We equip plants that make beverage cans. Empty cans leave the upper floor level in bulk, and we need a high-level palletizer that builds them into pallet loads and delivers these at floor level.

1. Twelve machines a year.
2. Cans are 66 mm across, 115 mm high, open and upright. They arrive at 4,724 mm above the floor, 3,000 a minute.
3. Pallets are 1,420 x 1,120 mm and 110 to 150 mm thick. A card sheet lies under and over every layer. Loads are up to 2,800 mm high and 600 kg.
4. Finished loads leave on our floor conveyors, whose top is at 330 mm.
5. Operators bring empty pallets in piles up to 1,200 mm high, and sheets in stacks up to 650 kg, both at floor level. Everything after that is automatic.
6. People must reach the can level along the machine. Our upstream equipment needs a platform of at least 4.5 x 5 m with its floor at 4,090 mm, for 3 kN/m², with a stair. Access to ISO 14122-3.
7. The fixed installation fits in 25 x 9 m, under a 6.2 m roof.
8. Supply: 400 V three-phase, at most 27 kW installed; air at 5.5 bar.
9. Surfaces that touch cans must not rust or shed paint.
10. Stop buttons on both levels. If power fails, no lifted load may fall.
11. Plant fitters must be able to tension and change wearing parts with ordinary tools. The hall is dry.
12. A middle-priced machine: steady running counts for more than the lowest price.

The maker is a general machine builder with cutting, forming, machining, welding and finishing under its roof, and the usual suppliers for castings, mouldings, drives, pneumatics and controls.

# The design

**Eight seconds for a layer**

Nested rows of 17 and 16 cans put 396 on the pallet. At 3,000 a minute, each layer gets 396 / 3,000 x 60 = 7.9 s. A layer and its sheet are 116 mm high, so a 2,800 mm load has 23 layers. These weigh little; the 600 kg rating sizes the hoist.

**Lower the pallet, not the layer**

One way is to carry each layer down to a pallet on the floor. The first would travel 4.26 m, which at 0.8 m/s takes 10.7 s there and back. That is too slow. Instead a hoist holds the growing load level with the can line and steps down 116 mm per layer. Only the finished load makes the long trip.

**Sheets come in two hops**

The sheet stack stands 4,630 mm from the load. One carriage at 1.5 m/s, with 3 m/s² of acceleration, would need 7.2 s for the return run and 0.6 s for its strokes, leaving no time to build vacuum. So a preparation carriage brings sheets 2,830 mm to a table, and a placer covers the last 1,800 mm. Each head has eight cups of 95 N, 760 N together, for an 8 kg load.

Preparation, placer and sweep share one gantry design: size 25 rails, 8M belts and 10:1 servo gear units. Fitters learn it once.

**Moving 396 loose cans**

A plain pusher lets cans run ahead when it brakes at 3 m/s², because friction of about 0.3 holds them only to 2.9 m/s². The sweep therefore lowers a fence round the layer, with blades in front and behind. The blades run 10 mm above the belt. Side guides stand 1,126 mm apart for a 1,122 mm layer.

Between the transfer plate and the sheet's edge is a 15 mm gap, less than half a can's base. Guides, blades and transfer plates are stainless steel; the belts are acetal.

**A hoist balanced at half load**

The carriage comes to about 196 kg from its sections, and the two counterweights to 250 kg each. Full, the hoist is 196 + 600 - 500 = 296 kg heavy; empty, it is 304 kg light. The drives hold about 3 kN either way, where 7.8 kN would hang on them without weights.

Two 5.5 kW gearmotors at 16:1 give 545 N m each, or 12.8 kN together on sprockets of 85 mm pitch radius, at 0.81 m/s. Four 16B chains carry the corners: 796 kg / 4 is 1.95 kN each, against a breaking load of 60 kN. Each brake holds 100 N m x 16 / 0.085 m = 18.8 kN at its own end of the carriage.

One motor with a line shaft would keep both ends level mechanically, but adds a long shaft and its couplings. I take two motors and level them by their encoders.

**A slow lift for the sheet stack**

This lift carries 650 kg on a carriage of about 190 kg, so it needs 8.2 kN. It follows the stack's top as sheets leave, so 0.14 m/s will do and counterweights are not worth their space. One 2.2 kW motor drives two 60:1 worm gearboxes, which give 11.0 kN and keep both head shafts in step.

**One pallet from the pile**

Two air cylinders lift the pile while tines hold the second pallet. At 200 mm below the top the tines lie 510 to 520 mm above the floor. With 22 mm boards they clear the wood by 8 mm on pallets of 110 and of 150 mm. Eight pallets of 27 kg weigh 2.1 kN; the cylinders pull 7.5 kN at 5.5 bar.

**Steelwork for twelve a year**

Twelve machines do not pay for castings or press tools. Nearly everything made is S235 box section, flat or channel, sawn to length, and laser-cut plate, welded in jigs and painted. M10 and M12 threads that carry load into a tube sit in welded pads. Shafts are C45 bright bar with milled keyways. Only the chain guards are folded.

The supply tower and main tower are weldments, joined by bolted link frames. The walkway stands on its own columns and on the towers.

The platform has nine columns and no diagonal braces, so its 400 mm deep beams and their welded corners keep it upright. Its middle beam carries about 10 kN/m over 2.8 m: 9.8 kN m, or 23 MPa.

**Wires, air and stopping**

Cables leave the cabinet low and cross the floor. Those of the gantries and can belts climb behind a far post, some of them into a tray. Loops in troughs feed the moving carriages. At the loading opening they keep clear of the light curtain.

Any stop button or the curtain drops two contactors and the drives' safe-torque inputs. Brakes hold both hoists and the fence; check valves hold the pallet lift, both sheet heads and the can separator. The sweep has no brake and runs onto rubber buffers.

**Building it and keeping it running**

The towers stand first, then the main carriage, counterweights and link frames. Floor conveyors, dispenser, sheet preparation and supply hoist follow, then the main hoist's drives, walkway, can belts, sweep and placer. Guards, rails and cabinet come last.

Lift chains and timing belts are tensioned by turning eccentric idler studs. The hoists' drive chains are tensioned by sliding the gear shelves down in bolted slots. The main hoist's shelves go down 26 mm, until two links can come out.

**Against the brief**

- *3,000 cans a minute: not shown over a whole load, where the sum passes by only about 1%, and missed over a whole sheet stack.* At 3 m/s², sweep out and back takes 3.4 s, fence up 0.8 s, placer in and out 3.4 s and its strokes 0.3 s. That is 7.9 s a layer, as the controller lowers the fence while the placer leaves; the sweep carriage, about 115 kg from its sections, is well under the 350 kg that its servo can drive so. A pallet change adds about 13 s, which would bring 23 layers down to about 2,810 a minute, less the time for the first sheet. So the controller lets the placer set out 0.8 s before the sweep is back, as both run the same way: 23 x 7.1 + 13 + 3.7 = 180 s, or just over 3,000 a minute. Valve delays and settling aren't in this, and 0.1 s a layer would use up the 2 s to spare: the cycle has to be timed, and faster floor conveyors must shorten the pallet change if it falls short. A 650 kg stack of 1.1 kg sheets holds at most 590, enough for 24 loads of 24 sheets. In these the machine gains 24 x 2 = 48 s, less than the nearly a minute of lift travel, plus loading, that the next stack costs. The preparation carriage runs at 1.5 m/s: its return run of 4.8 s and strokes of 0.6 s leave 1.7 s to build vacuum, where at 1 m/s a return run of 6.3 s would leave hardly any; whether it keeps up is to be tested.
- *Twelve a year:* met by the choice of processes; shop capacity is to be checked.
- *Pallets, 2,800 mm and 600 kg loads:* met. The load passes 420 mm below the tower's cross beams, and 600 kg puts about 18 MPa on the hoist's deck bars, whose steel yields at 235. With a 110 mm pallet the hoist has 1.5 mm of travel left at the top.
- *Can line at 4,724 mm, floor conveyors at 330 mm:* met.
- *Piles and stacks:* met for size and weight; a 1,200 mm pile ends about 0.1 m under the lowered yoke. Not all that follows is automatic: operators must take away the empty pallet of a used-up sheet stack. Whether they may is a question for the buyer. While a new sheet stack is fetched the line waits for nearly a minute of lift travel, plus loading. To ask the buyer: can the plant store the cans that arrive meanwhile, and then send fewer than 3,000 a minute until the store is empty? A load's 9,108 cans arrive in 182 s and take the machine 180 s at best, so by itself it catches up only 2 s a load.
- *Platform:* met for size, 5.2 x 5.8 m, and for strength. The 5 mm floor reaches about 80 MPa between joists but may sag 12 mm, where ISO 14122-2 allows 1/200 of the span, about 4.4 mm. It needs thicker plate or closer joists, and machine feet belong over the joists. It is too large to travel in one piece and must be joined on site. The way from it to the walkway beside the towers is only about 0.4 m wide and must be widened.
- *ISO 14122-3: missed.* The walkway's inner side has only a 0.58 m guard beside the sweep; the stair rises 4.09 m in one flight, over the 4 m limit; a gap of 110 mm is open beside the can belts; the walkway has 1.93 m of headroom under the 6.2 m roof, not 2.1 m; the walkway's ends have no gates; on the far side the rail starts 0.8 m after the deck does; and the service stand, whose floor is 2.03 m up, has top rails only 1.03 m high, nothing under the one toward the machine, no toe boards and no ladder. An inner rail, a middle landing, a walkway deck 0.17 m lower, covers that fit round the belts' legs and cables, gates, a longer far rail, and the stand's rails, toe boards and ladder have to be worked out before release. The other rails of walkway, platform and stair are high enough: posts 100 mm shorter would leave the top rails of the walkway and of the stair's landing at 1.0 m, not 1.1 m, and the stair's rails at 0.87 m above the tread edges, under the 0.9 m asked for; they stand at 0.97 m. Toe boards 140 mm high run along the railed edges of the platform and the landing. Strips welded to the platform cover its gaps of 70 mm to the walkway and 30 mm to the landing.
- *Space:* met, at 22.1 x 7.8 x 5.53 m. A loose cable rack and conveyor table stand outside this.
- *Power and air:* power is open. Motors add up to 24.2 kW; with cooler and controls it is about 26 kW, but their share is an estimate, and their data sheets must show no more than 2.8 kW. The cylinders' forces are reckoned at 5.5 bar; the air used has to be worked out.
- *Clean cans:* met by guides, blades, plates and belts. The countersunk screws that lie flush in them, and the button screws whose tips end flush in the belts' guides, are stainless steel too, as zinc wears off and lets them rust. Racks and rails run close to open cans, so they get food-grade grease; to be tested.
- *Stops and power failure:* stop buttons are on both levels. Brakes and check valves for the hoists and the pallet lift are to be tested under full load. Missed for sheets: when the air is dumped the suction cups let go, and up to 8 kg can fall. The venturis need a check-valved air tank that feeds them through valves open without current; its size has to be worked out, and how long it holds a sheet is to be tested. The preparation head and the can separator would sink too, so their cylinders have check valves like the placer's; these are to be tested as well. The changes still asked for in this list and below it aren't in the model yet, and all of them hold up its release.
- *Service with ordinary tools:* met for timing belts and the hoists' drive chains, whose shelves slide far enough to take out two links. Missed for lift and floor chains: their studs move 16 mm in all, where two links need 25.4 mm on 16B chain and 19.1 mm on 12B. They need a longer take-up.
- *Price:* not costed. Steady running has to be shown in a long trial with cans.

Three more weak spots remain. Sweep and placer run open above the chain guards, within reach of the walkway, and the floor level has no fence; both need guarding before the machine runs. The counterweights' 30 mm guide rods are 4.7 m long, and 100 N at mid-height bends one by about 26 mm, while the carriage passes 9 mm away. Thicker rods or channels must keep weights and carriage apart; their size follows from the true side force, still to be worked out. And the main hoist stays level only as long as its encoders agree. Encoders on both head shafts, compared by the safety controller, must stop the motors before a load tips; the difference allowed has to be worked out.

design.py (build123d, millimetres) builds the pieces and their assembly, and ends with product, the parts list, where each made piece names the folder of its shop programs. Part 1 of 7:

FILE: design.py
"""High-level bulk can palletizer: supply hoist, sheet preparation and placer, main hoist, sweep, can belts and walkway."""

import math
import re
from contextlib import contextmanager
from functools import cache
from itertools import combinations, product as every

from build123d import *


def grid(xs, ys, *more):
    return [(x, y, *more) for x in xs for y in ys]


def both(size):
    return (-size, size)


def pitch_radius(chain):
    return chain[0] / 2 / math.sin(math.pi / chain[5])


def chain_back(chain):
    """From a wheel's axis to the back of its chain."""
    return pitch_radius(chain) + chain[2] / 2


# Materials and finishes
S235, C45, DC01, DX51D = "mild steel S235", "steel C45", "steel DC01", "galvanised steel DX51D"
STAINLESS, ALUMINIUM, BRASS, HDPE = "stainless steel 304", "aluminium 6061-T6", "brass C360", "HDPE"
CREAM, YELLOW, BLUE, BROWN, GREY = "#e4dfcd paint", "#e2b023 paint", "#24408e paint", "#2b2320 paint", "#77787a paint"
BRIGHT, DARK_STEEL, GALVANISED, BRUSHED = "bright steel", "blackened steel", "zinc steel", "stainless steel"

# Stock sections: width, height, wall
POST = (100, 100, 8)
GIRT = (50, 100, 6)
STRUT = (50, 50, 4)
CHANNEL = (80, 40, 8)  # guide for the combined rollers
PITCHES = {5: 0.8, 6: 1, 8: 1.25, 10: 1.5, 12: 1.75, 14: 2, 16: 2, 18: 1, 20: 2.5}  # M18 is the sensors' fine thread
CLEAR = {5: 5.5, 6: 6.6, 8: 9, 10: 11, 12: 14, 16: 18}
SLOT = {6: (12, 7), 8: (16, 10)}  # length and width, for screws that stand far apart
SLOT_WASHER = (35, 13, 5)  # DIN 6340, on the slots of the gear shelves: diameter, bore, thickness

# The line: cans flow toward -y, pallets toward +y
PALLET = (1120, 1420, 130)  # the machine is set up for this pallet; guides and blades for the 1200 x 1000 one are left off
BOARD_T = 22
CAN = (66, 115)
SHEET_T = 1
FLOOR_LINE = 330  # top of the floor conveyors
CAN_LINE = 4724  # top of the can belts
SUPPLY_Y = 820
TABLE_Y = 3650  # sheet table
HOIST_Y = 5450
WALL_X = 750  # outside of both towers
POST_X = WALL_X - POST[0] / 2
GIRT_X = WALL_X - GIRT[0] / 2
PAD_T, HEAVY_PAD_T = 15, 20  # tapped pads, welded on where M10 and M12 bolts carry load into a tube
FOOT = (200, 200, 20)
EARTH_AT = (75, 0)
ANCHORS = [(-72, -72), (72, 72)]

# Bought drive parts
CHAIN_12B = (19.05, 12.07, 16.1, 22.7, 11.1, 19)  # pitch, roller, plate height, width, tooth width, teeth of its wheels
CHAIN_16B = (25.4, 15.88, 21.1, 36.1, 16.2, 21)
KEYS = {25: (8, 7, 4), 28: (8, 7, 4), 30: (8, 7, 4), 40: (12, 8, 5), 50: (14, 9, 5.5)}  # DIN 6885 by shaft: width, height, depth in the shaft
KEY_L = 40
WORM_KEY_L, HOIST_KEY_L = 50, 56  # on the supply gearboxes' outputs, and in the main hoist's sprockets
HUB_END = 40  # from the middle of a wheel's teeth to the end of its hub
HUB_SCREW = 29  # and to its set screw
HUB_WALL = 16
KEY_AT = 16  # and to the middle of its key
IDLER_OFF = {CHAIN_12B: 25, CHAIN_16B: 50}  # from an idler's seat to the middle of its teeth
IDLER_THROW = 8  # every idler's stud is eccentric: turned by its hexagon it tensions the chain or belt, and a nut locks it
IDLER_STUD, IDLER_HOLE = 30, 17
HEAD_D = 50
UCP210 = (57.2, 206, 60, 159, 21)  # shaft height, foot length and width, bolt spacing, foot thickness
BEARING_PAD = (206, 60, 20)
UCFL = {25: (99, 68, 27, 14), 30: (117, 80, 31, 14)}  # UCFL205 and 206: bolt spacing, width, height, flange
UCFL_HOLE, UCFL_BOLT = 16, 14
INSERTS = {25: (2, 38, 16), 30: (2, 42, 16), 50: (-19, 32, 0)}  # inner rings: both ends, and the ball race
ROLLER = (63, 25, 18)  # combined roller: diameter, width, collar
ROLLER_GAP = 12  # between a carriage plate and the tips of its channel
ROLLER_PLAY = 0.8  # between an axial roller and the back of its channel; shims under the roller set it
ANCHOR_BLOCK = (30, 70)  # chain anchor: width and height
ANCHOR_HOLES = (-20, 20)
ANCHOR_REACH = {chain: round(chain_back(chain) + ANCHOR_BLOCK[0] / 2 + 0.06, 1) for chain in (CHAIN_12B, CHAIN_16B)}  # it lies on the back of its chain
SENSOR_L = 40  # from its nut to the end of its plug
SWITCH_NOSE, SWITCH_GAP = 30, 5  # from a proximity switch's nut to its face, and on to its target
LUG = (30, 40, 3)  # the fixing lugs at both ends of boxes and trunking

# Supply tower
TOWER_TOP = 5000
TOWER_Y = (50, 1500)  # front and rear posts
TOWER_END_BEAMS = (90, 2175, 4360, 4950)
ROOF_L = 2640
SUPPLY_GIRT_L = TOWER_Y[1] - TOWER_Y[0] - POST[0]
SUPPLY_GIRTS = (90, 520, 1680, 2175)
SUPPLY_HEAD_GIRT = 4593
SUPPLY_HEAD_Z = SUPPLY_HEAD_GIRT + GIRT[1] / 2 + BEARING_PAD[2] + UCP210[0]
SUPPLY_HEADS = (SUPPLY_Y - 420, SUPPLY_Y + 420)
SUPPLY_GUIDES = (SUPPLY_Y - 260, SUPPLY_Y + 260)
SUPPLY_GUIDE_Z = (40, 4640)
SUPPLY_CHAIN_X = WALL_X - GIRT[0] - IDLER_OFF[CHAIN_12B]
IDLER_Z = 195
IDLER_LUG = (80, 110, 15)
PRIMARY_X = 800  # the chains from the gearboxes to the head shafts
HEAD_SHAFT_X = (-WALL_X - 10, PRIMARY_X + 20)
LINK_BEAMS = (2030, 3300, 3950)
LINK_PLATE = (100, 200, 12)
LINK_BOLTS = both(75)
BRACKET_T = 12
SEAT_DROP = GIRT[1] + PAD_T  # from the top of a gantry beam to its seats
SUPPLY_EYE_Z = TOWER_END_BEAMS[2] - 75  # watches the top of the stack
PREP_BEAM = (610, 4510)  # middle and top

# Gearbox shelf and drive
SHELF = (370, 1240, 12)
SHELF_TOP = 2082  # 274 pitches; the shelf slides down in slots to tension both drive chains
SHELF_ARMS = (SUPPLY_Y - 430, SUPPLY_Y + 430)
SHELF_UPRIGHT, SHELF_BACK = (50, 12), (50, 20, 440)  # the slotted bar in the tower, and the tapped one on the shelf
SHELF_BOLTS, SHELF_TAKE_UP = (1800, 1885, 1970), 20
SHELF_BRACE = (40, 40, 3)
SHELF_BRACE_REACH = 290
WORM_X = 960
WORM_BOX = (290, 170, 110, 100, 135)  # size 100: length, width, worm height, centre distance, radius over the wheel
WORM_FEET = grid(both(98), both(105))
WORM_FOOT_T = 25
WORM_OUT_Z = SHELF_TOP + WORM_BOX[2] + WORM_BOX[3]
WORM_RATIO = 60
SUPPLY_MOTOR = (190, 330)
MOTOR_SHAFT = (100, 28, 60)  # IEC 100L B3: height, diameter, length from the shoulder
MOTOR_FOOT = (160, 140, 63, 12, 13)  # and its holes: across, along, behind the shoulder, diameter; thickness
MOTOR_FOOT_Y = MOTOR_FOOT[2] + (MOTOR_FOOT[1] - SUPPLY_MOTOR[1]) / 2
SUPPLY_MOTOR_FEET = grid(both(MOTOR_FOOT[0] / 2), both(MOTOR_FOOT[1] / 2))
MOTOR_PAD = (200, 180, WORM_BOX[2] - MOTOR_SHAFT[0])  # brings the motor's shaft level with the worms
COUPLING = (75, 92, 226)  # diameter, length, distance from the motor's middle
COUPLING_KEY = 25

# Supply carriage: it lifts one stack, in which tier sheets and top frames lie in the order of use; the stack is left off
BUFFER_H = 30
TOP_STOP_T = 20
SWITCH_FLAG = (40, 40, 3)  # on the far cheek
SWITCH_FLAG_L, SWITCH_FLAG_SCREWS = 160, (40, 120)
SUPPLY_DECK = 2550
SUPPLY_TRAVEL = (FLOOR_LINE, 4180)
SUPPLY_CHEEK_X = WALL_X - GIRT[0] - CHANNEL[1] - ROLLER_GAP  # outer face
CHEEK_T = 20
SUPPLY_ROLLERS = (-110, 110)  # from the deck
SUPPLY_ANCHOR_Z = 30
SUPPLY_ANCHORS = [y - ANCHOR_REACH[CHAIN_12B] for y in SUPPLY_HEADS]
CARRIAGE_BEAM = (80, 80, 6)
DECK_BAR = (60, 80, 6)
SUPPLY_CROSS = (SUPPLY_Y - 400, SUPPLY_Y + 420)
SUPPLY_DECK_BARS = (-470, 0, 470)
PALLET_STOP = (DECK_BAR[0], 180, 12)  # on the rear ends of the outer deck bars: the stack is pushed home against them
SUPPLY_FENCE = (4, 150)
SUPPLY_SIDE_X = 568
SIDE_BAR = (30, 50, 4)
SUPPLY_SWITCH_X = SUPPLY_CHEEK_X + SWITCH_FLAG[0] + SWITCH_GAP + SWITCH_NOSE
SUPPLY_SWITCH_Z = (SUPPLY_GIRTS[0] + 85, SUPPLY_TRAVEL[1] - 5)  # each sees the flag in the last 5 of the travel

# Tower cover
COVER_X = 830
COVER_T = 2
COVER = [(100, 4290), (330, 4290), (330, 3720), (1430, 3720), (1430, 4290), (ROOF_L, 4290), (ROOF_L, 4960), (100, 4960)]
COVER_SCREWS = [(200, 4930), (1300, 4930), (2540, 4930), (200, SUPPLY_HEAD_GIRT), (820, SUPPLY_HEAD_GIRT)]
COVER_SLOTS = [(310 + 125 * k, 4700) for k in range(5)] + [(620, 4470)]
STANDOFF = (25, 25)
ROOF_SCREWS = grid(both(POST_X), (250, 1300, 2450))

# Main tower, behind the cream panels
HOIST_POSTS = (HOIST_Y - 1030, HOIST_Y + 1030, 7120)
PLACER_BEAM = (GIRT_X, 4950)  # middle and top
SWEEP_BEAM = (635, 4870)
HOIST_GIRT_L = HOIST_POSTS[1] - HOIST_POSTS[0] - POST[0]
SHORT_GIRT_L = HOIST_POSTS[2] - HOIST_POSTS[1] - POST[0]
PANEL_GIRTS = (90, 1400, 4000)
SHELF_GIRTS = (2480, 2700)
HOIST_HEAD_GIRT = 4473
HOIST_HEAD_Z = HOIST_HEAD_GIRT + GIRT[1] / 2 + BEARING_PAD[2] + UCP210[0]
HOIST_HEAD = 850  # from the hoist's middle
HOIST_CHAIN_X = WALL_X - GIRT[0] - IDLER_OFF[CHAIN_16B]
HOIST_GUIDE_Z = (FOOT[2], 4730)
HOIST_TIES = (3600, 4180)
HOIST_SWITCH_Y, HOIST_SWITCH_Z = HOIST_Y + 70, (PANEL_GIRTS[0] + 85, HOIST_HEAD_GIRT - 75)
BUFFER_BEAM = (50, 80, 5)
SWEEP_SEAT = (145, 120, BRACKET_T)
SWEEP_SEAT_BOLTS = both(40)
PLACER_SEAT = (100, 220, BRACKET_T)
PLACER_SEAT_BOLTS = both(80)

# Main carriage and counterweights
LAYER_PITCH = CAN[1] + SHEET_T
LAYERS_ON = 3
HOIST_DECK = CAN_LINE - 0.5 - PALLET[2] - SHEET_T - LAYERS_ON * LAYER_PITCH
HOIST_TRAVEL = (FLOOR_LINE - 10, CAN_LINE - 110)
HOIST_CHEEK_X = WALL_X - POST[0] - CHANNEL[1] - ROLLER_GAP
HOIST_CHEEK = (935, 1075, -255, 65)  # from the hoist's middle, and from the deck
HOIST_CHEEK_TAIL = (600, -180)  # it runs back along the side arm, under the head shaft
HOIST_ROLLERS = (-215, 25)
HOIST_ANCHOR = (HOIST_HEAD + ANCHOR_REACH[CHAIN_16B], -40)
HOIST_CROSS = 760
HOIST_DECK_BAR_X = 465
PALLET_GUIDE = (12, 110, 1500)
PALLET_GUIDE_X = PALLET[0] / 2 + 2
WEIGHT = (70, 1440, 290)
WEIGHT_BAR_T = 20
WEIGHT_GAP = 50
WEIGHT_ANCHOR = (HOIST_HEAD - ANCHOR_REACH[CHAIN_16B], 160)  # from the middle, and above the underside
WEIGHT_LOWEST = 90
ROD = (30, 380)  # diameter, distance from the hoist's middle
ROD_BUSH_D = 34
WEIGHT_EAR = (162, 110, 8)
HOIST_SWITCH_X = HOIST_CHAIN_X + WEIGHT[0] / 2 + SWITCH_GAP + SWITCH_NOSE  # both see the near counterweight as it comes to its ends
ROD_SOCKET, ROD_FLOOR = (90, 80, 12), (80, 60, 8)  # the rod's foot stands in the one, on the other
ROD_Z = (58, SWEEP_BEAM[1] - SEAT_DROP - 0.1)

# Hoist drives
DRIVE_SHELF_TOP = 2782  # 150 pitches; the shelf slides in slots to tension the chain
DRIVE_SHELF = (345, 600, 16)
DRIVE_GIRT = (25, 100)
DRIVE_SHELF_Y = HOIST_Y + 730
DRIVE_BACK = (440, 358, 12)
DRIVE_BACK_Y = HOIST_Y + 670
DRIVE_BACK_BOLTS = grid((-180, 0, 180), SHELF_GIRTS)
DRIVE_TAKE_UP = (5, 26)  # up, to close the chain; down, until two links can come out
BEVEL_X = 965
BEVEL_BOX = (200, 300, 290, 180)  # width, length, height, shaft height
BEVEL_FEET = grid(both(120), both(122))
BEVEL_RATIO = 16
HOIST_MOTOR = (250, 520, 150)  # diameter, length, height

# Panels
PANEL_T = 2.5
PANEL_Z = (50, 4045)
PANELS = ((4370, 5447), (5453, 6530), (6536, 7170))
PANEL_NOTCH = (150, 190)  # clears the deck seat
PANEL_SCREWS = ((4520, 5297), (5603, 6380), (6620, 6980))

# Link frames between the towers
LINK_Y = (TOWER_Y[1] + POST[0] / 2 + HEAVY_PAD_T, HOIST_POSTS[0] - POST[0] / 2 - HEAVY_PAD_T)
LINK_L = LINK_Y[1] - LINK_Y[0] - 2 * LINK_PLATE[2]
LINK_UPRIGHTS = (2815, 4200)

# Belt gantries: one design for preparation, placer and sweep
RAIL = (23, 22, 16.6, 9)  # size 25: width, height, waist, counterbore depth
RAIL_BLOCK = (84, 48, 40, 35)  # length, width, height, screw spacing
BLOCKS_AT = both(170)
OVERRUN = 25  # of rail beyond each end of the travel, for the stroke of the buffers
RAIL_SPARE = 2 * (BLOCKS_AT[1] + OVERRUN) + RAIL_BLOCK[0]
RAIL_END = 177  # to the first screw; the beam is spotted through its rail, and the screws stand further apart than the catalogue's 60
SLED = (-28, 40, 440, 12)  # carriage plate: inner and outer edge from the rail, length, thickness
SLED_TOP = RAIL_BLOCK[2] + SLED[3]
PULLEY = (50.93, 50.2, 56, 36, 40)  # 8M: pitch, tip and flange radius, width, teeth
BELT = (30, 3)
PULLEY_Z = 116  # above the beam
BELT_CLAMP = (56, 70, 28, 22)
SHAFT_D = 25
DRIVE_PLATE_T = 10
SERVO_BOX = (130, 110, 52)  # right-angle gearbox: square, length, half the screw spacing
SERVO_RATIO = 10
PREP_SERVO, BRAKED_SERVO, SWEEP_SERVO = (80, 170), (100, 230), (100, 240)  # flange, length
SERVO_PLUGS = (60, 100)  # power and encoder, from the motor's end
STOP_BUFFER = (50, 50, 32)  # diameter, length, height above the beam; a pair stops a carriage that coasts at full speed
BUFFER_STUD = 28
STOP_LUG = (40, 55, 20)
STRIKER = (20, 32, 50)  # on both ends of a carriage plate: thickness, height, width
STRIKER_Z = 41  # its middle, above the beam
PREP_BOLTS = both(25)
PREP_TRAVEL = TABLE_Y - SUPPLY_Y
PLACER_TRAVEL = HOIST_Y - TABLE_Y
SWEEP_TRAVEL = 1800
# The beam's ends, the drive shaft and the idlers, along y
PREP_Y = (0, 4260, 180, 4060)
PLACER_Y = (2690, 5890, 2790, 5790)
SWEEP_Y = (4980, 8180, 8080, 5080)
BRIDGE = (60, 60, 4)
BELT_GUARD = (120, 40, 4)
BELT_GUARD_Y = (2700, 5460)
BELT_GUARD_AT = (815, 5010)
TROUGH = (40, 20, 2)  # on the far side of each gantry, for the cable chain to roll out in
TROUGH_SPARE, TROUGH_LEAD = 350, 100  # beyond half the travel; of that, before the chain's fixed end at mid-travel
PREP_TROUGH = (PREP_BEAM[0] - (GIRT[0] + TROUGH[0]) / 2, 4450)  # middle and underside
PLACER_TROUGH = (BELT_GUARD_AT[0] - TROUGH[0] / 2, BELT_GUARD_AT[1] + BELT_GUARD[0])
SWEEP_TROUGH = (SWEEP_BEAM[0] + (GIRT[0] + TROUGH[0]) / 2, 4835)
SWEEP_SLACK = 600  # of the drop's cables lies in the trough, for the loop to roll out to the far end of the travel

# Guided air cylinders by bore: width, depth, rod; then each use: bore, stroke, fixing holes behind the tool plate
CYLINDERS = {40: (120, 54, 16), 50: (148, 64, 20), 63: (162, 78, 25), 100: (240, 116, 36)}
TOOL_PLATE_T = 15
MOUNT_T = 12
PREP_PICK = (40, 80, (37, 107))
PLACER_PICK = (50, 500, (450, 560))
SEPARATOR_LIFT = (40, 200, (180, 250))
FINGER_PUSH = (63, 100, (37, 107))
DISPENSER_LIFT = (100, 320, (170, 260))

# Sheet heads and table
SHEET_LEVEL = 4300
CUP = (60, 60)
CUP_FRAME = (1070, 1000, 8)
CUP_XS = (505, 445)  # for the large and the small pallet: near the sheet's edges, where the cups also meet a top frame's rails
CUP_YS = (-450, -150, 150, 450)
CUPS = grid(both(CUP_XS[0]), CUP_YS)
VENTURI = (90, 40, 30)
VENTURI_AT = (0, -250)
TUBE_ARCH = 400  # above the placer's venturi: its air tube stands in a loop that rolls out over the pick's stroke
PLACER_TOP = 5530
TABLE_TOP = (1150, 1430, 3)
TABLE_EAR = (40, 80)  # under each squaring stop
TABLE_LEGS = both(400)
SMALL_FOOT = (50, 150, 12)
SMALL_FOOT_BOLTS = both(55)

# Sweep
FENCE_BAR = (20, 60)
FENCE_X = 582
FENCE_Z = (CAN_LINE + 10, 4820, 4880)  # blades' lower edge; side bars' underside and top
FENCE_HALF = PALLET[1] / 2 + 2
BLADE_T = 4
DROP = 250
DROP_DECK = (530, 675, 5140, 12)  # bush plate: edges, underside, thickness
DROP_RODS = both(180)
DROP_BUSH = (32, 42, 43, 8, 80, 22)  # LMK20: body, flange, screw circle, flange thickness, length, spigot
DROP_TIES = both(105)
DROP_SHAFT_Z = 5225
DROP_PLATE_X = 555
MODULE, PINION_TEETH = 2, 30
RACK = (20, 20, 380)
RACK_Y = MODULE * PINION_TEETH / 2 + RACK[1] / 2 - MODULE
RACK_PAD = (30, 40, 36)  # holds the rack in mesh: depth, height, length
RACK_PAD_Y = RACK_Y + (RACK[1] + RACK_PAD[0]) / 2 + 0.1
RACK_PAD_SCREWS, RACK_PAD_BACK = both(10), 6  # across it, and behind its middle
CAN_GUIDE = (6, 80)
CAN_GUIDE_AT = (563, 4735)  # inner face and lower edge
CAN_GUIDE_SCREW_Z = 4780
HOIST_CAN_GUIDE = (5637, 1814)  # middle and length
SHEET_STOP_Z = (4660, CAN_LINE + 7)  # the blades pass over it
SHEET_STOP_Y = HOIST_CAN_GUIDE[0] - HOIST_CAN_GUIDE[1] / 2 - BLADE_T  # its back
HOIST_EYE_Z, EYE_WINDOW = CAN_LINE - 20, 20  # looks through the sheet stop, and finds the top of the pallet or the load
CAN_GUIDE_LUGS = both(520)
CAN_GUIDE_LUG_Z = 4792

# Can conveyors on the mezzanine
CAN_BELTS = (6620, 11400)  # their drive drums
CAN_BELT = (1120, 9, 4600)  # width, thickness, centres
DRUM_R = 69
DRUM_Z = CAN_LINE - CAN_BELT[1] - DRUM_R
DRUM_SCREWS = both(20)
SIDE_X = CAN_GUIDE_AT[0] + CAN_GUIDE[0]  # inside of the side plates
SIDE_PLATE = (70, 4520, 4714, 6)  # beyond the drums, lower and upper edge, thickness
GUIDE_EARS = (150, 1550, 3000, 4450)
BED_BAR = (40, 40, 3)
BED_BARS = range(200, 4500, 700)
WEAR_STRIP = (33, 12, 6)  # a channel that lies over its carrier, and slides along it as it warms
STRIP_CARRIER = (20, 10)
WEAR_STRIPS = range(-460, 461, 230)
WEAR_STRIP_Y = (110, 4490)
WEAR_STRIP_SCREW = 4460  # its only fixed point, at the end that the belt comes from
CONVEYOR_LEGS = ((7260, 10200), (11630, 14570))
CONVEYOR_LEG_X = SIDE_X + SIDE_PLATE[3] + STRUT[0] / 2
CONVEYOR_LEG_TOP = 4690
TRANSFER_Y = (6175, 6570)
TRANSFER_T = 6
LIP_T, LIP_GAP = 2, 22  # thin lips come this near to the top of a drum: less than half a can's base
DEAD_PLATE = (100, 35, 8)  # length, ears, thickness
RETURN_BAR = (38, 2)
RETURN_BARS = range(500, 4500, 900)
NOSE_BAR = (30, 30)
NOSE_BARS = (6230, 6480)
NOSE_SCREWS = both(400)
SEPARATOR_Y = 8450
SEPARATOR_Z = 4860  # its bar clears the cans
SEPARATOR_FINGER = (24, 4760, 15)  # width, height of the tips, height of the comb's back
SEPARATOR_BAR = (1270, 80, 12)

# Floor conveyors and pallet dispenser
STATION = 1520
FLOOR_SECTIONS = [HOIST_Y + k * STATION for k in (-2, -1, 0, 1)]  # spare stack, dispenser, hoist, discharge
DISPENSER_Y = FLOOR_SECTIONS[1]
FLOOR_CHAIN_X = 330
FLOOR_WHEELS = both(623.5)  # 150 pitches
FLOOR_SHAFT_D = 30
FLOOR_SHAFT_Z = round(FLOOR_LINE - chain_back(CHAIN_12B), 2)
FLOOR_PLATE_X = FLOOR_CHAIN_X - IDLER_OFF[CHAIN_12B]  # outer face
FLOOR_PLATE_T = 10
FLOOR_LEGS = both(450)
FLOOR_TIE_Z = 80
FLOOR_EYE = (-405, FLOOR_TIE_Z + STRUT[1] / 2)  # looks up at the pallet
FLOOR_FOOT = (150, 110, 10)
TRACK = (40, 20, 1080)
FLOOR_GEAR = (110, 100, 40)  # worm gearbox: square, length, half the screw spacing
PORTAL_BEAMS = both(330)
PORTAL_FOOT = (50, 760, 12)
PORTAL_BOLTS = both(190)
PORTAL_PAD_L = 480
STACK_GUIDE_X, STACK_GUIDE_Z = PALLET[0] / 2 + 10 + STRUT[0] / 2, 800
LIFT_XS = both(330)
YOKE_TOP = 2060  # raised
YOKE_BEAM = (60, 100, 5)
YOKE_X = 690
FINGER_Z = 715  # raised; at the end of the stroke the tines stand in the lowest pallet, and have set the stack down on the chains
PICK_DOWN = 200  # the lift stops here at its middle reed switch, and the tines enter the second pallet whether pallets are 110 or 150 thick
FINGER_BAR = (740, 75, 10)
FINGER = (105, 60, 10)
FINGERS = both(330)
STACK_LIFT = FINGER_Z + FINGER[2] / 2 - (FLOOR_LINE + 2 * PALLET[2] - BOARD_T)  # of the lift's stroke, after the tines have met the deck boards

# Walkway and mezzanine
EDGE_X = 1880
COLUMN = (150, 100, 8)
COLUMN_X = EDGE_X - COLUMN[0] / 2
BAY = 2940
BAY_ENDS = (0, 1550, *[4280 + k * BAY for k in range(5)])
COLUMNS = (COLUMN[1] / 2, *BAY_ENDS[1:-1], BAY_ENDS[-1] - COLUMN[1] / 2)
DECK_UNDER = 4050
DECK_SEAT_Z = DECK_UNDER - HEAVY_PAD_T
DECK_BEAM = (80, 180, 6)
DECK_TOP = DECK_UNDER + DECK_BEAM[1]
CONVEYOR_FOOT_Z = DECK_TOP + PAD_T
OUTER_X = EDGE_X - DECK_BEAM[0] / 2
INNER_X = 890
CROSS_START = 755  # where the walkway's cross beams end at the towers
HEAD_T = 15
HEAD_BOLTS = ((-120, DECK_BEAM[0] / 2), (OUTER_X - COLUMN_X, 125))  # at each corner of a deck frame: from the column's axis, and from the bay's end
HEAD_REACH = 150
SEAT_BOLT_X = 800
COLUMN_FOOT = (260, 200, 20)
KNEE = (80, 80, 5)
KNEE_TOP_X = 890
KNEE_ANGLE = 30
KNEE_COLUMNS = (1, 2)
DECK_SHEET = (1020, 35, 1.5, 245)  # width, depth, thickness, rib pitch
DECK_SHEET_X = 855
MEZZANINE_LIP = 175  # the mezzanine's deck runs on past its inner beams to the conveyors' feet
TREAD_PLATE_T, TREAD_SCREWS = 4, both(400)
HOPPER = (900, 380, 330)
HOPPER_Y = BAY_ENDS[4] + BAY / 2
HOPPER_BOLTS = both(470)

# Chain guards: they carry the tower cover on along the walkway's inner side, behind the toe board
CHAIN_GUARD_ENDS = (ROOF_L + 2, HOIST_POSTS[0], PLACER_Y[1] + 10, BAY_ENDS[3])
CHAIN_GUARD_LIDS = (65, 65, 165)  # the upper flanges reach to the placer's beam, and past its end to the sweep's
CHAIN_GUARDS = [(start + 2, end - 2, lid) for start, end, lid in zip(CHAIN_GUARD_ENDS, CHAIN_GUARD_ENDS[1:], CHAIN_GUARD_LIDS)]
CHAIN_GUARD_Z = (DECK_TOP + DECK_SHEET[1] + TREAD_PLATE_T + 5, PLACER_BEAM[1] - GIRT[1])
CHAIN_GUARD_TOE, CHAIN_GUARD_CORNER, BEND_R = 50, 5, 2.5
STANDOFF_ZS = (4330, 4670)
LINK_STANDOFFS = grid(LINK_UPRIGHTS[:1], STANDOFF_ZS)
POST_STANDOFFS = grid([HOIST_POSTS[0] + dy for dy in both(20)] + list(HOIST_POSTS[1:]), STANDOFF_ZS)
GIRT_STANDOFFS = grid([HOIST_Y + dy for dy in both(ROD[1])], (HOIST_HEAD_GIRT, STANDOFF_ZS[1])) + [(HOIST_Y + 680, HOIST_HEAD_GIRT)]
CHAIN_GUARD_SCREWS = LINK_STANDOFFS + POST_STANDOFFS + GIRT_STANDOFFS

# Railing
RAIL_POST = (40, 40, 3)
RAIL_POST_Z = (4110, 5440)
RAIL_POST_BOLTS = (4135, 4195)
POST_FOOT_L, POST_CORE = 108, (25, 10)  # a flat bar inside each post's foot takes the screws' heads
POST_FACE_X = EDGE_X + PAD_T
POST_PITCH = 1000
RAIL_POSTS = [RAIL_POST[0] / 2 + k * POST_PITCH for k in range(17)]
RAIL_BAYS = 4  # in one welded section
HANDRAIL = (21.3, 2.6)
HANDRAIL_HOLE = 21.7
HANDRAILS = (4650, 5010, 5370)  # the top one stands 1.1 m above the tread plates
TOE_BOARD = (3, 140)
TOE_BOARD_X, TOE_BOARD_Z = POST_FACE_X - TOE_BOARD[0], 4250

# The blue platform that the cans come from, and its stair
PLATFORM = (-4050, 1150, 16110, 21910)  # its corners
PLATFORM_TOP = 4090
PLATFORM_COLUMN = (200, 200, 6)
PLATFORM_FOOT = (320, 320, 15)
PLATFORM_BEAM = (100, 400, 5)
PLATFORM_JOIST = (80, 200, 4)
PLATFORM_BAYS = 6
PLATFORM_FLOOR_T = 5
PLATFORM_RAIL = (25, 25, 2)
PLATFORM_RAILS = (380, 750, 1120)
STAIR_W = 800
STAIR_X = PLATFORM[0] - 80 - STAIR_W / 2
STAIR_TOP_Y = PLATFORM[2] + 200
LANDING_L = 920
STRINGER = (180, 50, 5)
STEPS = 20
TREAD = (STAIR_W, 230, 8)
STAIR_RAIL = (40, 40, 3)
STAIR_POSTS = (2, 7, 12, 17)
STAIR_RAIL_H = 1100
PLATFORM_GAPS = (PLATFORM[2] - BAY_ENDS[-1], PLATFORM[0] - STAIR_X - STAIR_W / 2 - STRINGER[1])  # to the walkway and to the landing
COVER_STRIP = (2, 26, 5)  # over these gaps: play, lap on the platform, thickness
WALKWAY_STRIP = (-EDGE_X, PLATFORM[1] - 32)  # its ends, between the railings

# Boxes on the supply tower: length between the lugs, width, depth
BUTTON_BOX, BUTTON_Z = (440, 90, 80), 1160
STOP_INSET = 40
SWITCH_BOX, SWITCH_Z = (130, 80, 70), 1530
LOW_DUCT, LOW_DUCT_Z = (1240, 170, 60), 1440
HIGH_DUCT, HIGH_DUCT_Z = (660, 170, 50), 2930
CURTAIN, CURTAIN_Z = (640, 44, 90), 400
RECEIVER, RECEIVER_Z = (500, 44, 30), 450  # inside the near post
JUNCTION_BOX, JUNCTION_Y = (380, 580, 250), 350
GREEN_BOX, GREEN_Y = (1200, 920, 250), 775
GREEN_DROP = 350  # its lugs stand above its middle
GREEN_GLAND_Y = 281
HAND_SWITCHES = grid((215, 295, 375), (1230, 1310, 1420, 1500)) + grid([460], (1420, 1500))
JUNCTION_DROP = 80
JUNCTION_GLANDS = range(-135, 136, 54)
GUARD_BOLTS = (500, 1900)
GUARD_TUBE = (30, 2)
GUARD_WING = (400, 220, 2110, 90)  # reach, lower and upper edge, corner radius
GUARD_BOX, GUARD_BOX_AT = (570, 290, 110), (245, 560)

# On the near panels
CONSOLE, CONSOLE_AT = (380, 260, 150), (4760, 1600)
TRUNKING, TRUNKING_AT = (900, 70, 80), ((4960, 1150), (6570, 1650))
AIR_UNIT, AIR_UNIT_AT = (460, 130, 30), (6800, 2300)
VALVE_ISLAND, VALVE_ISLAND_AT = (240, 110, 90), (4760, 1300)
IO_MODULE, IO_MODULE_Y = (480, 70, 45), 4800
STOP_BOX, STOP_BOX_Y = (80, 80, 60), 4300

# Cable tray on the far side
TRAY = (120, 40, 3)
TRAY_Z = 4697
TRAY_STARTS = (1450, 4420, 7140)
TRAY_BOLTS = ((1500, 4400), (4440, 6480, 7120))

# Control cabinet
CABINET = (780, 750, 2150)  # depth, width of a bay, height
CABINET_FRONT = 2690
CABINET_YS = [6295 + k * CABINET[1] for k in range(3)]
CABINET_WALL = 2
PLINTH = 100
BACKPLATE = (640, 1800, 3)  # and all that it carries
BACKPLATE_X, BACKPLATE_Z = CABINET_FRONT - CABINET[0] + 30, 1150
BACKPLATE_SCREWS = grid(both(295), both(870))
DOOR_T = 20
DOOR_SCREWS = grid(both(345), both(800))
COOLER, COOLER_Z = (1000, 420, 200), 1400
INVERTER, SERVO_DRIVE, SMALL_INVERTER, CONTROLLER, CONTACTOR = (330, 170, 210), (240, 110, 200), (190, 80, 150), (130, 260, 120), (110, 70, 130)
BACKPLATE_GEAR = (  # for each bay: what, across, up
    [("supply", -200, 600), ("main", 0, 600), ("contactor", 100, 600), ("contactor", 200, 600), ("plc", -150, 250), ("safety", 150, 250), ("16 A", -100, 600), ("earth", 200, -550)],
    [("inverter", x, 450) for x in (-200, 0, 200)] + [("small", x, 0) for x in range(-250, 251, 100)] + [("32 A", -100, 780), ("16 A", 100, 780)],
    [("servo", x, 495) for x in range(-210, 211, 140)] + [("32 A", -140, 780)],
)
EARTH_BAR = (200, 30, 30)
EARTH_ENTRIES = (60, 80, 100)
EARTH_LUG = (30, 1.5, 10)  # ring terminal: length from its hole, thickness, barrel
COLUMN_EARTH_AT = (0, -75)
ISOLATOR, ISOLATOR_AT = (260, 180, 130), (110, 1200)  # on the control bay's back, in the aisle
LANE = 17  # from one cable to the next
ENTRY_Z = (180, 760)  # the cable entries in the backs of the bays, and in the control bay's end
ENTRY_T = 14
MAINS_D = 24
INVERTER_ENTRIES = [-330 + k * LANE for k in range(10)] + [290, 290 + LANE]  # from the bay's middle
SERVO_ENTRIES = [-280 + k * LANE for k in range(8)]
CONTROL_ENTRIES = [44 + k * LANE for k in range(6)]  # from the back
COOLER_WINDOWS = grid(both(105), both(300))
MAINS_PLUG, MAINS_PLUG_AT = (110, 260), (1660, 6440)  # behind the cabinet
GEAR_SIZES = {"main": CONTACTOR, "16 A": CONTACTOR, "32 A": CONTACTOR, "earth": EARTH_BAR, "contactor": CONTACTOR, "supply": CONTACTOR, "plc": CONTROLLER, "safety": CONTROLLER, "inverter": INVERTER, "small": SMALL_INVERTER, "servo": SERVO_DRIVE}

# What stands round the machine
TALL_LOAD = (3230, 90, 12)  # middle, layers
SHORT_LOAD = (4560, 230, 8)
SHORT_PALLET = (1150, 1200, PALLET[2])
STACKED_PALLETS = 5
STAND = (900, 2000, 2720, 3800)  # the dark service stand: its corners
STAND_TUBE = (50, 50, 3)
STAND_BAR = (25, 25, 2)
STAND_FLOOR, STAND_TOP, STAND_RUNGS = 2030, 3060, (400, 1445)
STAND_BARS = 4
STAND_FOOT = (150, 60, 10)
RACK_AT = (3575, 4105, 3880, 4680)  # the cable rack: its corners
RACK_TUBE = (40, 40, 2)
RACK_SHELVES = (130, 420, 700, 970, 1220)
COIL = (170, 55)
SPARE_CONVEYOR = (3900, 5050, 5500, 6950)  # the loose conveyor table: its corners
SPARE_TOP = 890
SPARE_SIDE = (40, 220, 3)
SPARE_LEG = (80, 80, 3)
SPARE_ROLLERS = 7

# Cable ways; the cleats on posts and panels and the covers over floor runs are left off
POWER, SERVO, ENCODER, SIGNAL, AIR, EARTH = "black rubber", "#d9731c plastic", "#2f8a4a plastic", "grey plastic", "#2f6fd0 plastic", "#9db52a plastic"
FLOOR_LANE_X = 810
CROSSING_Y = 7740  # to the far side, behind the discharge conveyor
RISER = (-772, 7183)  # behind the main tower's last far post
DECK_GAP = (-660, 7340)  # from here the cables run between the conveyors' legs and the mezzanine's deck


# ---------------------------------------------------------------- Features that many pieces share

WAYS = {"+X": (1, 0, 0), "-X": (-1, 0, 0), "+Y": (0, 1, 0), "-Y": (0, -1, 0), "+Z": (0, 0, 1), "-Z": (0, 0, -1)}
ON_BASE = (Align.CENTER, Align.CENTER, Align.MIN)


def toward(way):
    return Vector(WAYS.get(way, way) if isinstance(way, str) else way)


def at(x, y, z, along="+X", up="+Z"):
    """A place: where a piece's origin lies, and where its X and Z point."""
    return Plane(origin=(x, y, z), x_dir=toward(along), z_dir=toward(up))


def drill(holes):
    """Drills into the part being built: diameter, mouth, the way that the face looks, depth."""
    for d, mouth, face, depth in holes:
        with Locations(Plane(origin=mouth, z_dir=toward(face))):
            Cylinder(d / 2, depth, align=(Align.CENTER, Align.CENTER, Align.MAX), mode=Mode.SUBTRACT)


def cut_slots(screw, mouths, along, face, depth):
    """Slots for screws in the part being built."""
    for mouth in mouths:
        with BuildSketch(at(*mouth, along, face)) as slot:
            SlotOverall(*SLOT[screw])
        extrude(slot.sketch, amount=-depth, mode=Mode.SUBTRACT)


def block(x0, x1, y0, y1, z0, z1, mode=Mode.ADD):
    with Locations((x0, y0, z0)):
        Box(x1 - x0, y1 - y0, z1 - z0, align=Align.MIN, mode=mode)


def barrel(d, start, way, length, mode=Mode.ADD):
    with Locations(Plane(origin=start, z_dir=toward(way))):
        Cylinder(d / 2, length, align=ON_BASE, mode=mode)


def side_holes(w, h, depth, holes):
    """Holes in the sides of a bar along X: face, distance along it, offset across it, diameter."""
    mouths = {"+Y": lambda x, c: (x, w / 2, c), "-Y": lambda x, c: (x, -w / 2, c), "+Z": lambda x, c: (x, c, h / 2), "-Z": lambda x, c: (x, c, -h / 2)}
    drill([(d, mouths[face](x, across), face, depth or (w if "Y" in face else h)) for face, x, across, d in holes])


def mitre(length, angles):
    """Saws both ends of the bar being built; each cut leans by its angle in the XY plane."""
    for x, angle, out in zip((0, length), angles, (-1, 1)):
        a = math.radians(angle)
        with Locations(Plane(origin=(x, 0, 0), z_dir=(out * math.cos(a), -out * math.sin(a), 0))):
            Box(2000, 2000, 1000, align=ON_BASE, mode=Mode.SUBTRACT)


def box_tube(section, length, holes=(), mitres=None):
    """Box section along X from 0; each hole goes through one wall."""
    w, h, wall = section
    spare = 2 * w if mitres else 0
    with BuildPart() as tube:
        with BuildSketch(Plane.YZ.offset(-spare)):
            RectangleRounded(w, h, 2 * wall)
            RectangleRounded(w - 2 * wall, h - 2 * wall, wall, mode=Mode.SUBTRACT)
        extrude(amount=length + 2 * spare)
        if mitres:
            mitre(length, mitres)
        side_holes(w, h, wall + 1, holes)
    return tube.part


def round_tube(section, length):
    d, wall = section
    with BuildPart() as tube:
        with BuildSketch(Plane.YZ):
            Circle(d / 2)
            Circle(d / 2 - wall, mode=Mode.SUBTRACT)
        extrude(amount=length)
    return tube.part


def flat_bar(section, length, holes=(), blind=None):
    """Flat bar along X from 0; the holes go right through, and a blind one (diameter, depth) into its far end."""
    with BuildPart() as bar:
        with BuildSketch(Plane.YZ):
            Rectangle(*section)
        extrude(amount=length)
        side_holes(*section, None, holes)
        if blind:
            drill([(blind[0], (length, 0, 0), "+X", blind[1])])
    return bar.part


def channel(section, length):
    """Channel along X, its back on z = 0 and its legs upward."""
    w, h, wall = section
    with BuildPart() as bar:
        with BuildSketch(Plane.YZ):
            Rectangle(w, h, align=(Align.CENTER, Align.MIN))
            with Locations((0, wall)):
                Rectangle(w - 2 * wall, h, align=(Align.CENTER, Align.MIN), mode=Mode.SUBTRACT)
        extrude(amount=length)
    return bar.part


def round_bar(d, length, keyways=(), key_l=KEY_L):
    """Bright bar along X from 0, with DIN 6885 keyways on top."""
    with BuildPart() as bar:
        with BuildSketch(Plane.YZ):
            Circle(d / 2)
        extrude(amount=length)
        if keyways:
            width, _, depth = KEYS[d]
            with BuildSketch(Plane.XY.offset(d / 2 - depth)):
                with Locations(*[(x, 0) for x in keyways]):
                    SlotOverall(key_l, width)
            extrude(amount=depth, mode=Mode.SUBTRACT)
    return bar.part


def cut_plate(outline, t, holes=(), corner=0, slots=(), windows=(), sunk=()):
    """Plate about z = 0. Holes: x, y, d. Slots: x, y, length, width, angle. Windows: x, y, w, h. Sunk: x, y, screw."""
    with BuildPart() as part:
        with BuildSketch() as flat:
            Polygon(*outline, align=None)
            if corner:
                fillet(flat.vertices(), corner)
            for x, y, d in holes:
                with Locations((x, y)):
                    Circle(d / 2, mode=Mode.SUBTRACT)
            for x, y, length, width, angle in slots:
                with Locations((x, y)):
                    SlotOverall(length, width, rotation=angle, mode=Mode.SUBTRACT)
            for w, h in sorted({window[2:] for window in windows}):
                with Locations(*[window[:2] for window in windows if window[2:] == (w, h)]):
                    RectangleRounded(w, h, min(w, h, 120) / 6, mode=Mode.SUBTRACT)
        extrude(amount=t / 2, both=True, dir=(0, 0, 1))
        for x, y, screw in sunk:
            with Locations((x, y, t / 2)):
                CounterSinkHole(CLEAR[screw] / 2, 1.12 * screw, t, 90)  # ISO 10642
    return part.part


def corners(x0, x1, y0, y1):
    return [(x0, y0), (x1, y0), (x1, y1), (x0, y1)]


def plate(size, holes=(), corner=3, **cuts):
    w, h, t = size
    return cut_plate(corners(-w / 2, w / 2, -h / 2, h / 2), t, holes, corner, **cuts)


def keyed_bore(d, z0, z1):
    """Bore along Z with its DIN 6885 keyway toward +X."""
    width, height, depth = KEYS[d]
    barrel(d, (0, 0, z0), "+Z", z1 - z0, Mode.SUBTRACT)
    block(0, d / 2 + height - depth + 0.2, -width / 2, width / 2, z0, z1, Mode.SUBTRACT)


def key_at(key_l):
    """From the middle of a wheel's teeth to the middle of its key, which ends within the hub."""
    return min(KEY_AT, HUB_END - key_l / 2)


def hub_thread(d):
    return [(8, (-d / 2 - HUB_WALL, 0, HUB_SCREW), "-X", HUB_WALL + 1)]


def keyed_hub(d, z0):
    """A wheel's hub toward +Z, with its keyway and the set screw's hole opposite."""
    barrel(d + 2 * HUB_WALL, (0, 0, 0), "+Z", HUB_END)
    keyed_bore(d, z0, HUB_END)
    drill(hub_thread(d))


def sprocket(chain, bore=None):
    """ISO 606 sprocket about Z, with rims that the link plates lie on: keyed to a bore, or an idler's wheel."""
    _, roller, height, width, tooth, teeth = chain
    r = pitch_radius(chain)
    with BuildPart() as wheel:
        with BuildSketch():
            Circle(r + 0.3 * roller)
            with PolarLocations(r + 0.1 * roller, teeth):
                Circle(0.6 * roller, mode=Mode.SUBTRACT)
        extrude(amount=tooth / 2, both=True)
        Cylinder(r - height / 2 - 0.05, width)
        if bore:
            keyed_hub(bore, -width / 2)
        else:
            Cylinder(17.55, width, mode=Mode.SUBTRACT)
    return wheel.part


def idler_stud(off, width):
    """The fixed part of an idler: the wheel runs about z = 0, the shoulder seats at z = -off."""
    with BuildPart() as stud:
        barrel(35, (0, 0, -off), "+Z", off + width / 2 + 1)
        barrel(44, (0, 0, -off), "+Z", off - width / 2 - 0.2)
        with BuildSketch(Plane.XY.offset(width / 2 + 0.2)):
            RegularPolygon(22, 6)
        extrude(amount=5)
        barrel(16, (IDLER_THROW, 0, -off), "-Z", IDLER_STUD)
    return stud.part


def idler_thread(off):
    return stud(16, -off, IDLER_STUD, IDLER_THROW)


def chain_loop(chain, centres):
    """Roller chain round wheels at x = 0 and x = centres; the links are drawn as one waisted band."""
    pitch, roller, height, width, tooth, _ = chain
    r = pitch_radius(chain)
    links = round(centres / pitch)
    with BuildPart() as loop:
        with BuildSketch():
            for side, mode in ((1, Mode.ADD), (-1, Mode.SUBTRACT)):
                edge = r + side * height / 2
                run = [(centres * k / (2 * links), edge - side * 0.14 * height * (k % 2)) for k in range(2 * links + 1)]
                with BuildLine():
                    Polyline(*run)
                    Polyline(*[(x, -y) for x, y in run])
                    ThreePointArc((0, edge), (-edge, 0), (0, -edge))
                    ThreePointArc((centres, edge), (centres + edge, 0), (centres, -edge))
                make_face(mode=mode)
        extrude(amount=width / 2, both=True, dir=(0, 0, 1))
        with Locations((0, 0, 0), (centres, 0, 0)):
            Cylinder(r + 0.3 * roller + 0.3, tooth + 1, mode=Mode.SUBTRACT)  # room for the teeth
    return loop.part


def band(radius, thickness, width, centres):
    """A belt round wheels of that radius at x = 0 and x = centres; its teeth are left off."""
    with BuildPart() as belt:
        with BuildSketch():
            with Locations((centres / 2, 0)):
                SlotCenterToCenter(centres, 2 * (radius + thickness))
                SlotCenterToCenter(centres, 2 * radius, mode=Mode.SUBTRACT)
        extrude(amount=width / 2, both=True)
    return belt.part


def ring(outer, bore, z0, z1, keyed=False):
    with BuildPart() as part:
        barrel(outer, (0, 0, z0), "+Z", z1 - z0)
        if keyed:
            keyed_bore(bore, z0, z1)
        else:
            barrel(bore, (0, 0, z0), "+Z", z1 - z0, Mode.SUBTRACT)
    return part.part


def grub_thread(d):
    return [(6, (d / 2 + 6, 0, INSERTS[d][1] - 5), "+X", 7)]


def insert_ring(d):
    z0, z1, seat = INSERTS[d]
    with BuildPart() as part:
        barrel(d + 12, (0, 0, z0), "+Z", z1 - z0)
        barrel(d + 18, (0, 0, seat - 4), "+Z", 8)
        barrel(d, (0, 0, z0), "+Z", z1 - z0, Mode.SUBTRACT)
        drill(grub_thread(d))
    return part.part


def insert_seat(d, z0, z1):
    seat = INSERTS[d][2]
    barrel(d + 12.1, (0, 0, z0), "+Z", z1 - z0, Mode.SUBTRACT)
    barrel(d + 18.1, (0, 0, seat - 4.05), "+Z", 8.1, Mode.SUBTRACT)


def flange_housing(d):
    spacing, width, height, flange = UCFL[d]
    with BuildPart() as housing:
        with BuildSketch():
            Circle(width / 2)
            with Locations(*grid(both(spacing / 2), [0])):
                Circle(15)
            Polygon((-spacing / 2 - 4, 14), (-10, width / 2 - 1.5), (10, width / 2 - 1.5), (spacing / 2 + 4, 14), (spacing / 2 + 4, -14), (10, 1.5 - width / 2), (-10, 1.5 - width / 2), (-spacing / 2 - 4, -14), align=None)
        extrude(amount=flange, dir=(0, 0, 1))
        barrel(width - 4, (0, 0, 0), "+Z", height)
        insert_seat(d, 0, height)
        drill([(UCFL_HOLE, (x, 0, flange), "+Z", flange) for x in both(spacing / 2)])
    return housing.part


def motor_body(d, start, way, length, cowl=0):
    """A finned motor frame, with a smooth brake and fan cowl at its far end."""
    plane = Plane(origin=start, z_dir=toward(way))
    with BuildSketch(plane) as fins:
        Circle(d / 2 - 9)
        with PolarLocations(d / 2 - 9, 20):
            Rectangle(16, 5)
    extrude(fins.sketch, amount=length - cowl)
    barrel(d, start, way, 20)
    barrel(d + 4, plane.origin + plane.z_dir * (length - max(cowl, 20)), way, max(cowl, 20))


def lugs(size):
    return both(size[0] / 2 + LUG[0] / 2)


def wall_box(size, screw, radius=6):
    """Starts an enclosure with its back on z = 0, its length along X, and a slotted lug at each end."""
    length, width, depth = size
    with BuildSketch() as back:
        RectangleRounded(length, width, radius)
    extrude(back.sketch, amount=depth)
    block(-length / 2 - LUG[0], length / 2 + LUG[0], -LUG[1] / 2 + 2, LUG[1] / 2 - 2, 0, LUG[2])
    cut_slots(screw, [(x, 0, LUG[2]) for x in lugs(size)], "+X", "+Z", LUG[2])


def lid_seam(size, inset=12):
    """The joint round an enclosure's lid."""
    length, width, depth = size
    with BuildSketch(Plane.XY.offset(depth)) as seam:
        Rectangle(length - 2 * inset, width - 2 * inset)
        Rectangle(length - 2 * inset - 6, width - 2 * inset - 6, mode=Mode.SUBTRACT)
    extrude(seam.sketch, amount=-2, mode=Mode.SUBTRACT)


def plain_box(size, screw):
    with BuildPart() as box:
        wall_box(size, screw)
        lid_seam(size, 6)
    return box.part


def parallel_key(d, key_l=KEY_L):
    width, height, _ = KEYS[d]
    with BuildPart() as key:
        with BuildSketch():
            SlotOverall(key_l, width)
        extrude(amount=height)
    return key.part


def hex_bolt(d, length):
    flats, head = {8: (13, 5.3), 10: (16, 6.4), 12: (18, 7.5), 14: (21, 8.8), 16: (24, 10)}[d]
    with BuildPart() as bolt:
        with BuildSketch():
            RegularPolygon(flats / 2, 6, major_radius=False)
        extrude(amount=head)
        barrel(d, (0, 0, 0), "-Z", length)
    return bolt.part


def socket_screw(d, length, kind="cap"):
    """ISO 4762 cap, ISO 7380 button, ISO 10642 countersunk or ISO 4026 set screw."""
    head = {5: 8.5, 6: 10, 8: 13, 10: 16, 12: 18}[d]
    with BuildPart() as screw:
        barrel(d, (0, 0, 0), "-Z", length)
        top = {"cap": d, "button": 0.55 * d}.get(kind, 0)
        if kind == "cap":
            barrel(head, (0, 0, 0), "+Z", top)
        elif kind == "button":
            Cone(0.875 * d, 0.5 * d, top, align=ON_BASE)
        elif kind == "sunk":
            Cone(d / 2, 1.12 * d, 0.62 * d, align=(Align.CENTER, Align.CENTER, Align.MAX))
        with BuildSketch(Plane.XY.offset(top)):
            RegularPolygon((0.4 if kind == "cap" else 0.27) * d, 6, major_radius=False)
        extrude(amount=-0.35 * d, mode=Mode.SUBTRACT)
    return screw.part


# ---------------------------------------------------------------- Bought parts that several units share

def make_key_8():
    return parallel_key(25)


def make_key_12():
    return parallel_key(40, WORM_KEY_L)


def make_key_14():
    return parallel_key(50)


def make_long_key_14():
    return parallel_key(50, HOIST_KEY_L)


def make_pillow_block():
    height, length, width, spacing, foot = UCP210
    with BuildPart() as housing:  # the shaft lies along Z, the foot toward -X
        block(-height, foot - height, -length / 2, length / 2, -width / 2, width / 2)
        block(-height, 0, -56, 56, -19, 19)
        Cylinder(56, 38)
        barrel(7, (50, 0, 0), "+X", 16)  # grease nipple
        insert_seat(HEAD_D, -width / 2, width / 2)
        drill([(20, (foot - height, y, 0), "+X", foot) for y in both(spacing / 2)])
    return housing.part


def make_pillow_block_ring():
    return insert_ring(HEAD_D)


def make_flange_bearing_25():
    return flange_housing(25)


def make_flange_bearing_ring_25():
    return insert_ring(25)


def make_flange_bearing_30():
    return flange_housing(30)


def make_flange_bearing_ring_30():
    return insert_ring(30)


def make_idler_stud_12b():
    return idler_stud(IDLER_OFF[CHAIN_12B], CHAIN_12B[3])


def make_idler_sprocket_12b():
    return sprocket(CHAIN_12B)


def make_nut_m16():
    with BuildPart() as nut:
        with BuildSketch():
            RegularPolygon(12, 6, major_radius=False)
            Circle(8, mode=Mode.SUBTRACT)
        extrude(amount=14.8)
    return nut.part


def make_slot_washer():
    d, bore, t = SLOT_WASHER
    return ring(d, bore, 0, t)


def roller_thread():
    return [(16, (0, 0, 0), "-Z", 25)]


def make_guide_roller():
    d, width, collar = ROLLER
    reach = ROLLER_GAP + CHANNEL[1] - CHANNEL[2] - ROLLER_PLAY
    with BuildPart() as roller:
        with BuildSketch():
            RegularPolygon(20, 6)
        extrude(amount=collar)
        barrel(d, (0, 0, collar), "+Z", width - 3)
        barrel(26, (0, 0, collar), "+Z", reach - collar)  # the axial roller bears on the channel's back
        drill(roller_thread())
    return roller.part


def make_hoist_buffer():
    with BuildPart() as buffer:
        barrel(50, (0, 0, 0), "+Z", 30)
        fillet(buffer.edges().sort_by(Axis.Z)[-1], 6)
        barrel(10, (0, 0, 0), "-Z", 10)
    return buffer.part


def make_proximity_switch():
    return barrel_sensor(SWITCH_NOSE)


def make_photo_eye():
    return barrel_sensor(10)


def barrel_sensor(nose):
    with BuildPart() as sensor:
        barrel(18, (0, 0, -nose), "+Z", nose + 28)
        with BuildSketch():
            RegularPolygon(12, 6, major_radius=False)
        extrude(amount=4)
        barrel(12, (0, 0, 0), "+Z", SENSOR_L)
    return sensor.part


def make_foot_plate():
    return plate(FOOT, [(x, y, CLEAR[16]) for x, y in ANCHORS] + [(*EARTH_AT, 8)], 10)


def make_bearing_pad():
    return plate(BEARING_PAD, grid(both(UCP210[3] / 2), [0], 16))


def make_sensor_lug():
    return plate((50, 60, 10), [(0, 5, 18)])


# ---------------------------------------------------------------- Supply tower

def post_holes(face, zs, d):
    return [(face, z - FOOT[2], 0, d) for z in zs]


def tray_holes(offsets=(0,)):
    """In both sides, so that one post serves near and far."""
    return [(face, TRAY_Z + TRAY[1] / 2 - FOOT[2], across, 8) for face in ("+Y", "-Y") for across in offsets]


def make_near_corner_post():
    front = [BUTTON_Z + z for z in lugs(BUTTON_BOX)] + [SWITCH_Z + z for z in lugs(SWITCH_BOX)]
    return box_tube(POST, TOWER_TOP - FOOT[2], post_holes("+Z", front, 8) + post_holes("+Y", [RECEIVER_Z + z for z in lugs(RECEIVER)], 8))

def make_far_corner_post():
    front = [LOW_DUCT_Z + z for z in lugs(LOW_DUCT)] + [HIGH_DUCT_Z + z for z in lugs(HIGH_DUCT)] + [CURTAIN_Z + z for z in lugs(CURTAIN)]
    return box_tube(POST, TOWER_TOP - FOOT[2], post_holes("+Z", front, 8) + post_holes("+Y", GUARD_BOLTS, 8))


def make_rear_tower_post():
    return box_tube(POST, TOWER_TOP - POST[1] - FOOT[2], tray_holes())


def make_tower_cross_beam():
    return box_tube(POST, 2 * (WALL_X - POST[0]))


def make_roof_beam():
    return box_tube(POST, ROOF_L - POST[0], [("+Z", y - POST[0], 0, 8) for x, y in ROOF_SCREWS if x > 0])


def make_tube_cap():
    return plate((POST[0], POST[1], 3), corner=2 * POST[2])


def make_supply_girt():
    return box_tube(GIRT, SUPPLY_GIRT_L)


def make_junction_box_girt():
    return box_tube(GIRT, SUPPLY_GIRT_L, [("-Y", JUNCTION_Y + dy - POST[0], 0, 8) for dy in lugs(JUNCTION_BOX)])


def make_panel_box_girt():
    return box_tube(GIRT, SUPPLY_GIRT_L, [("-Y", GREEN_Y + dy - POST[0], 0, 8) for dy in lugs(GREEN_BOX)])


def make_supply_guide():
    return channel(CHANNEL, SUPPLY_GUIDE_Z[1] - SUPPLY_GUIDE_Z[0])


def make_idler_lug():
    return plate(IDLER_LUG, [(0, 0, IDLER_HOLE)])


def make_buffer_pad():
    return plate((80, 80, 10), [(0, 0, 10)])


def make_buffer_stand():
    return box_tube(STRUT, SUPPLY_TRAVEL[0] - DECK_BAR[1] - BUFFER_H - 150)


def make_top_stop():
    return plate((100, 60, TOP_STOP_T), [(SUPPLY_CHEEK_X - CHEEK_T / 2 - WALL_X + GIRT[0] + 50, 0, 10)])


def make_top_stop_hanger():
    return box_tube(STRUT, SUPPLY_HEAD_GIRT - GIRT[1] / 2 - SUPPLY_TRAVEL[1] - BUFFER_H)


def make_buffer_beam():
    return box_tube(STRUT, 2 * (WALL_X - GIRT[0]))


def make_prep_bracket():
    return plate((70, 100, BRACKET_T), grid([-5], both(25), CLEAR[10]))


def make_deck_seat():
    return plate((130, 180, BRACKET_T), [(SEAT_BOLT_X - WALL_X - 65, y, CLEAR[12]) for y in both(55)])


def make_seat_gusset():
    return cut_plate([(0, 0), (0, -150), (15, -150), (120, -15), (120, 0)], 10)


def make_gearbox_shelf():
    x = WORM_X - WALL_X - SHELF[0] / 2
    holes = [(x + dx, y - SUPPLY_Y + dy, 12) for y in SUPPLY_HEADS for dx, dy in WORM_FEET]
    return plate(SHELF, holes + [(x + dx, MOTOR_FOOT_Y + dy, CLEAR[10]) for dx, dy in SUPPLY_MOTOR_FEET], 10)


def make_motor_pad():
    return plate(MOTOR_PAD, [(x, y, 10) for x, y in SUPPLY_MOTOR_FEET])


def make_shelf_arm():
    return box_tube(STRUT, SHELF[0] - SHELF_BACK[1] - 10)


def make_shelf_back():
    low = SHELF_TOP - SHELF[2] - SHELF_BACK[2]
    return flat_bar(SHELF_BACK[:2], SHELF_BACK[2], [("+Z", z - low, 0, 12) for z in SHELF_BOLTS])


def make_shelf_upright():
    (width, t), low, high = SHELF_UPRIGHT, SUPPLY_GIRTS[2] + GIRT[1] / 2, SUPPLY_GIRTS[3] - GIRT[1] / 2
    slots = [(z - SHELF_TAKE_UP / 2 - low, 0, CLEAR[12] + SHELF_TAKE_UP, CLEAR[12], 0) for z in SHELF_BOLTS]
    return cut_plate(corners(0, high - low, *both(width / 2)), t, slots=slots)


def make_shelf_brace():
    return box_tube(SHELF_BRACE, SHELF_BRACE_REACH / math.cos(math.radians(50)), mitres=(50, -40))


def make_cover_standoff():
    return flat_bar(STANDOFF, COVER_X - WALL_X, blind=(8, 20))


def make_tower_cover():
    return cut_plate(COVER, COVER_T, corner=10, slots=[(y, z, *SLOT[8], 0) for y, z in COVER_SCREWS] + [(y, z, 90, 30, -60) for y, z in COVER_SLOTS])


def make_tower_roof():
    return plate((2 * WALL_X - 20, ROOF_L - 10, COVER_T), corner=10, slots=[(x, y - ROOF_L / 2, *SLOT[8], 90) for x, y in ROOF_SCREWS])
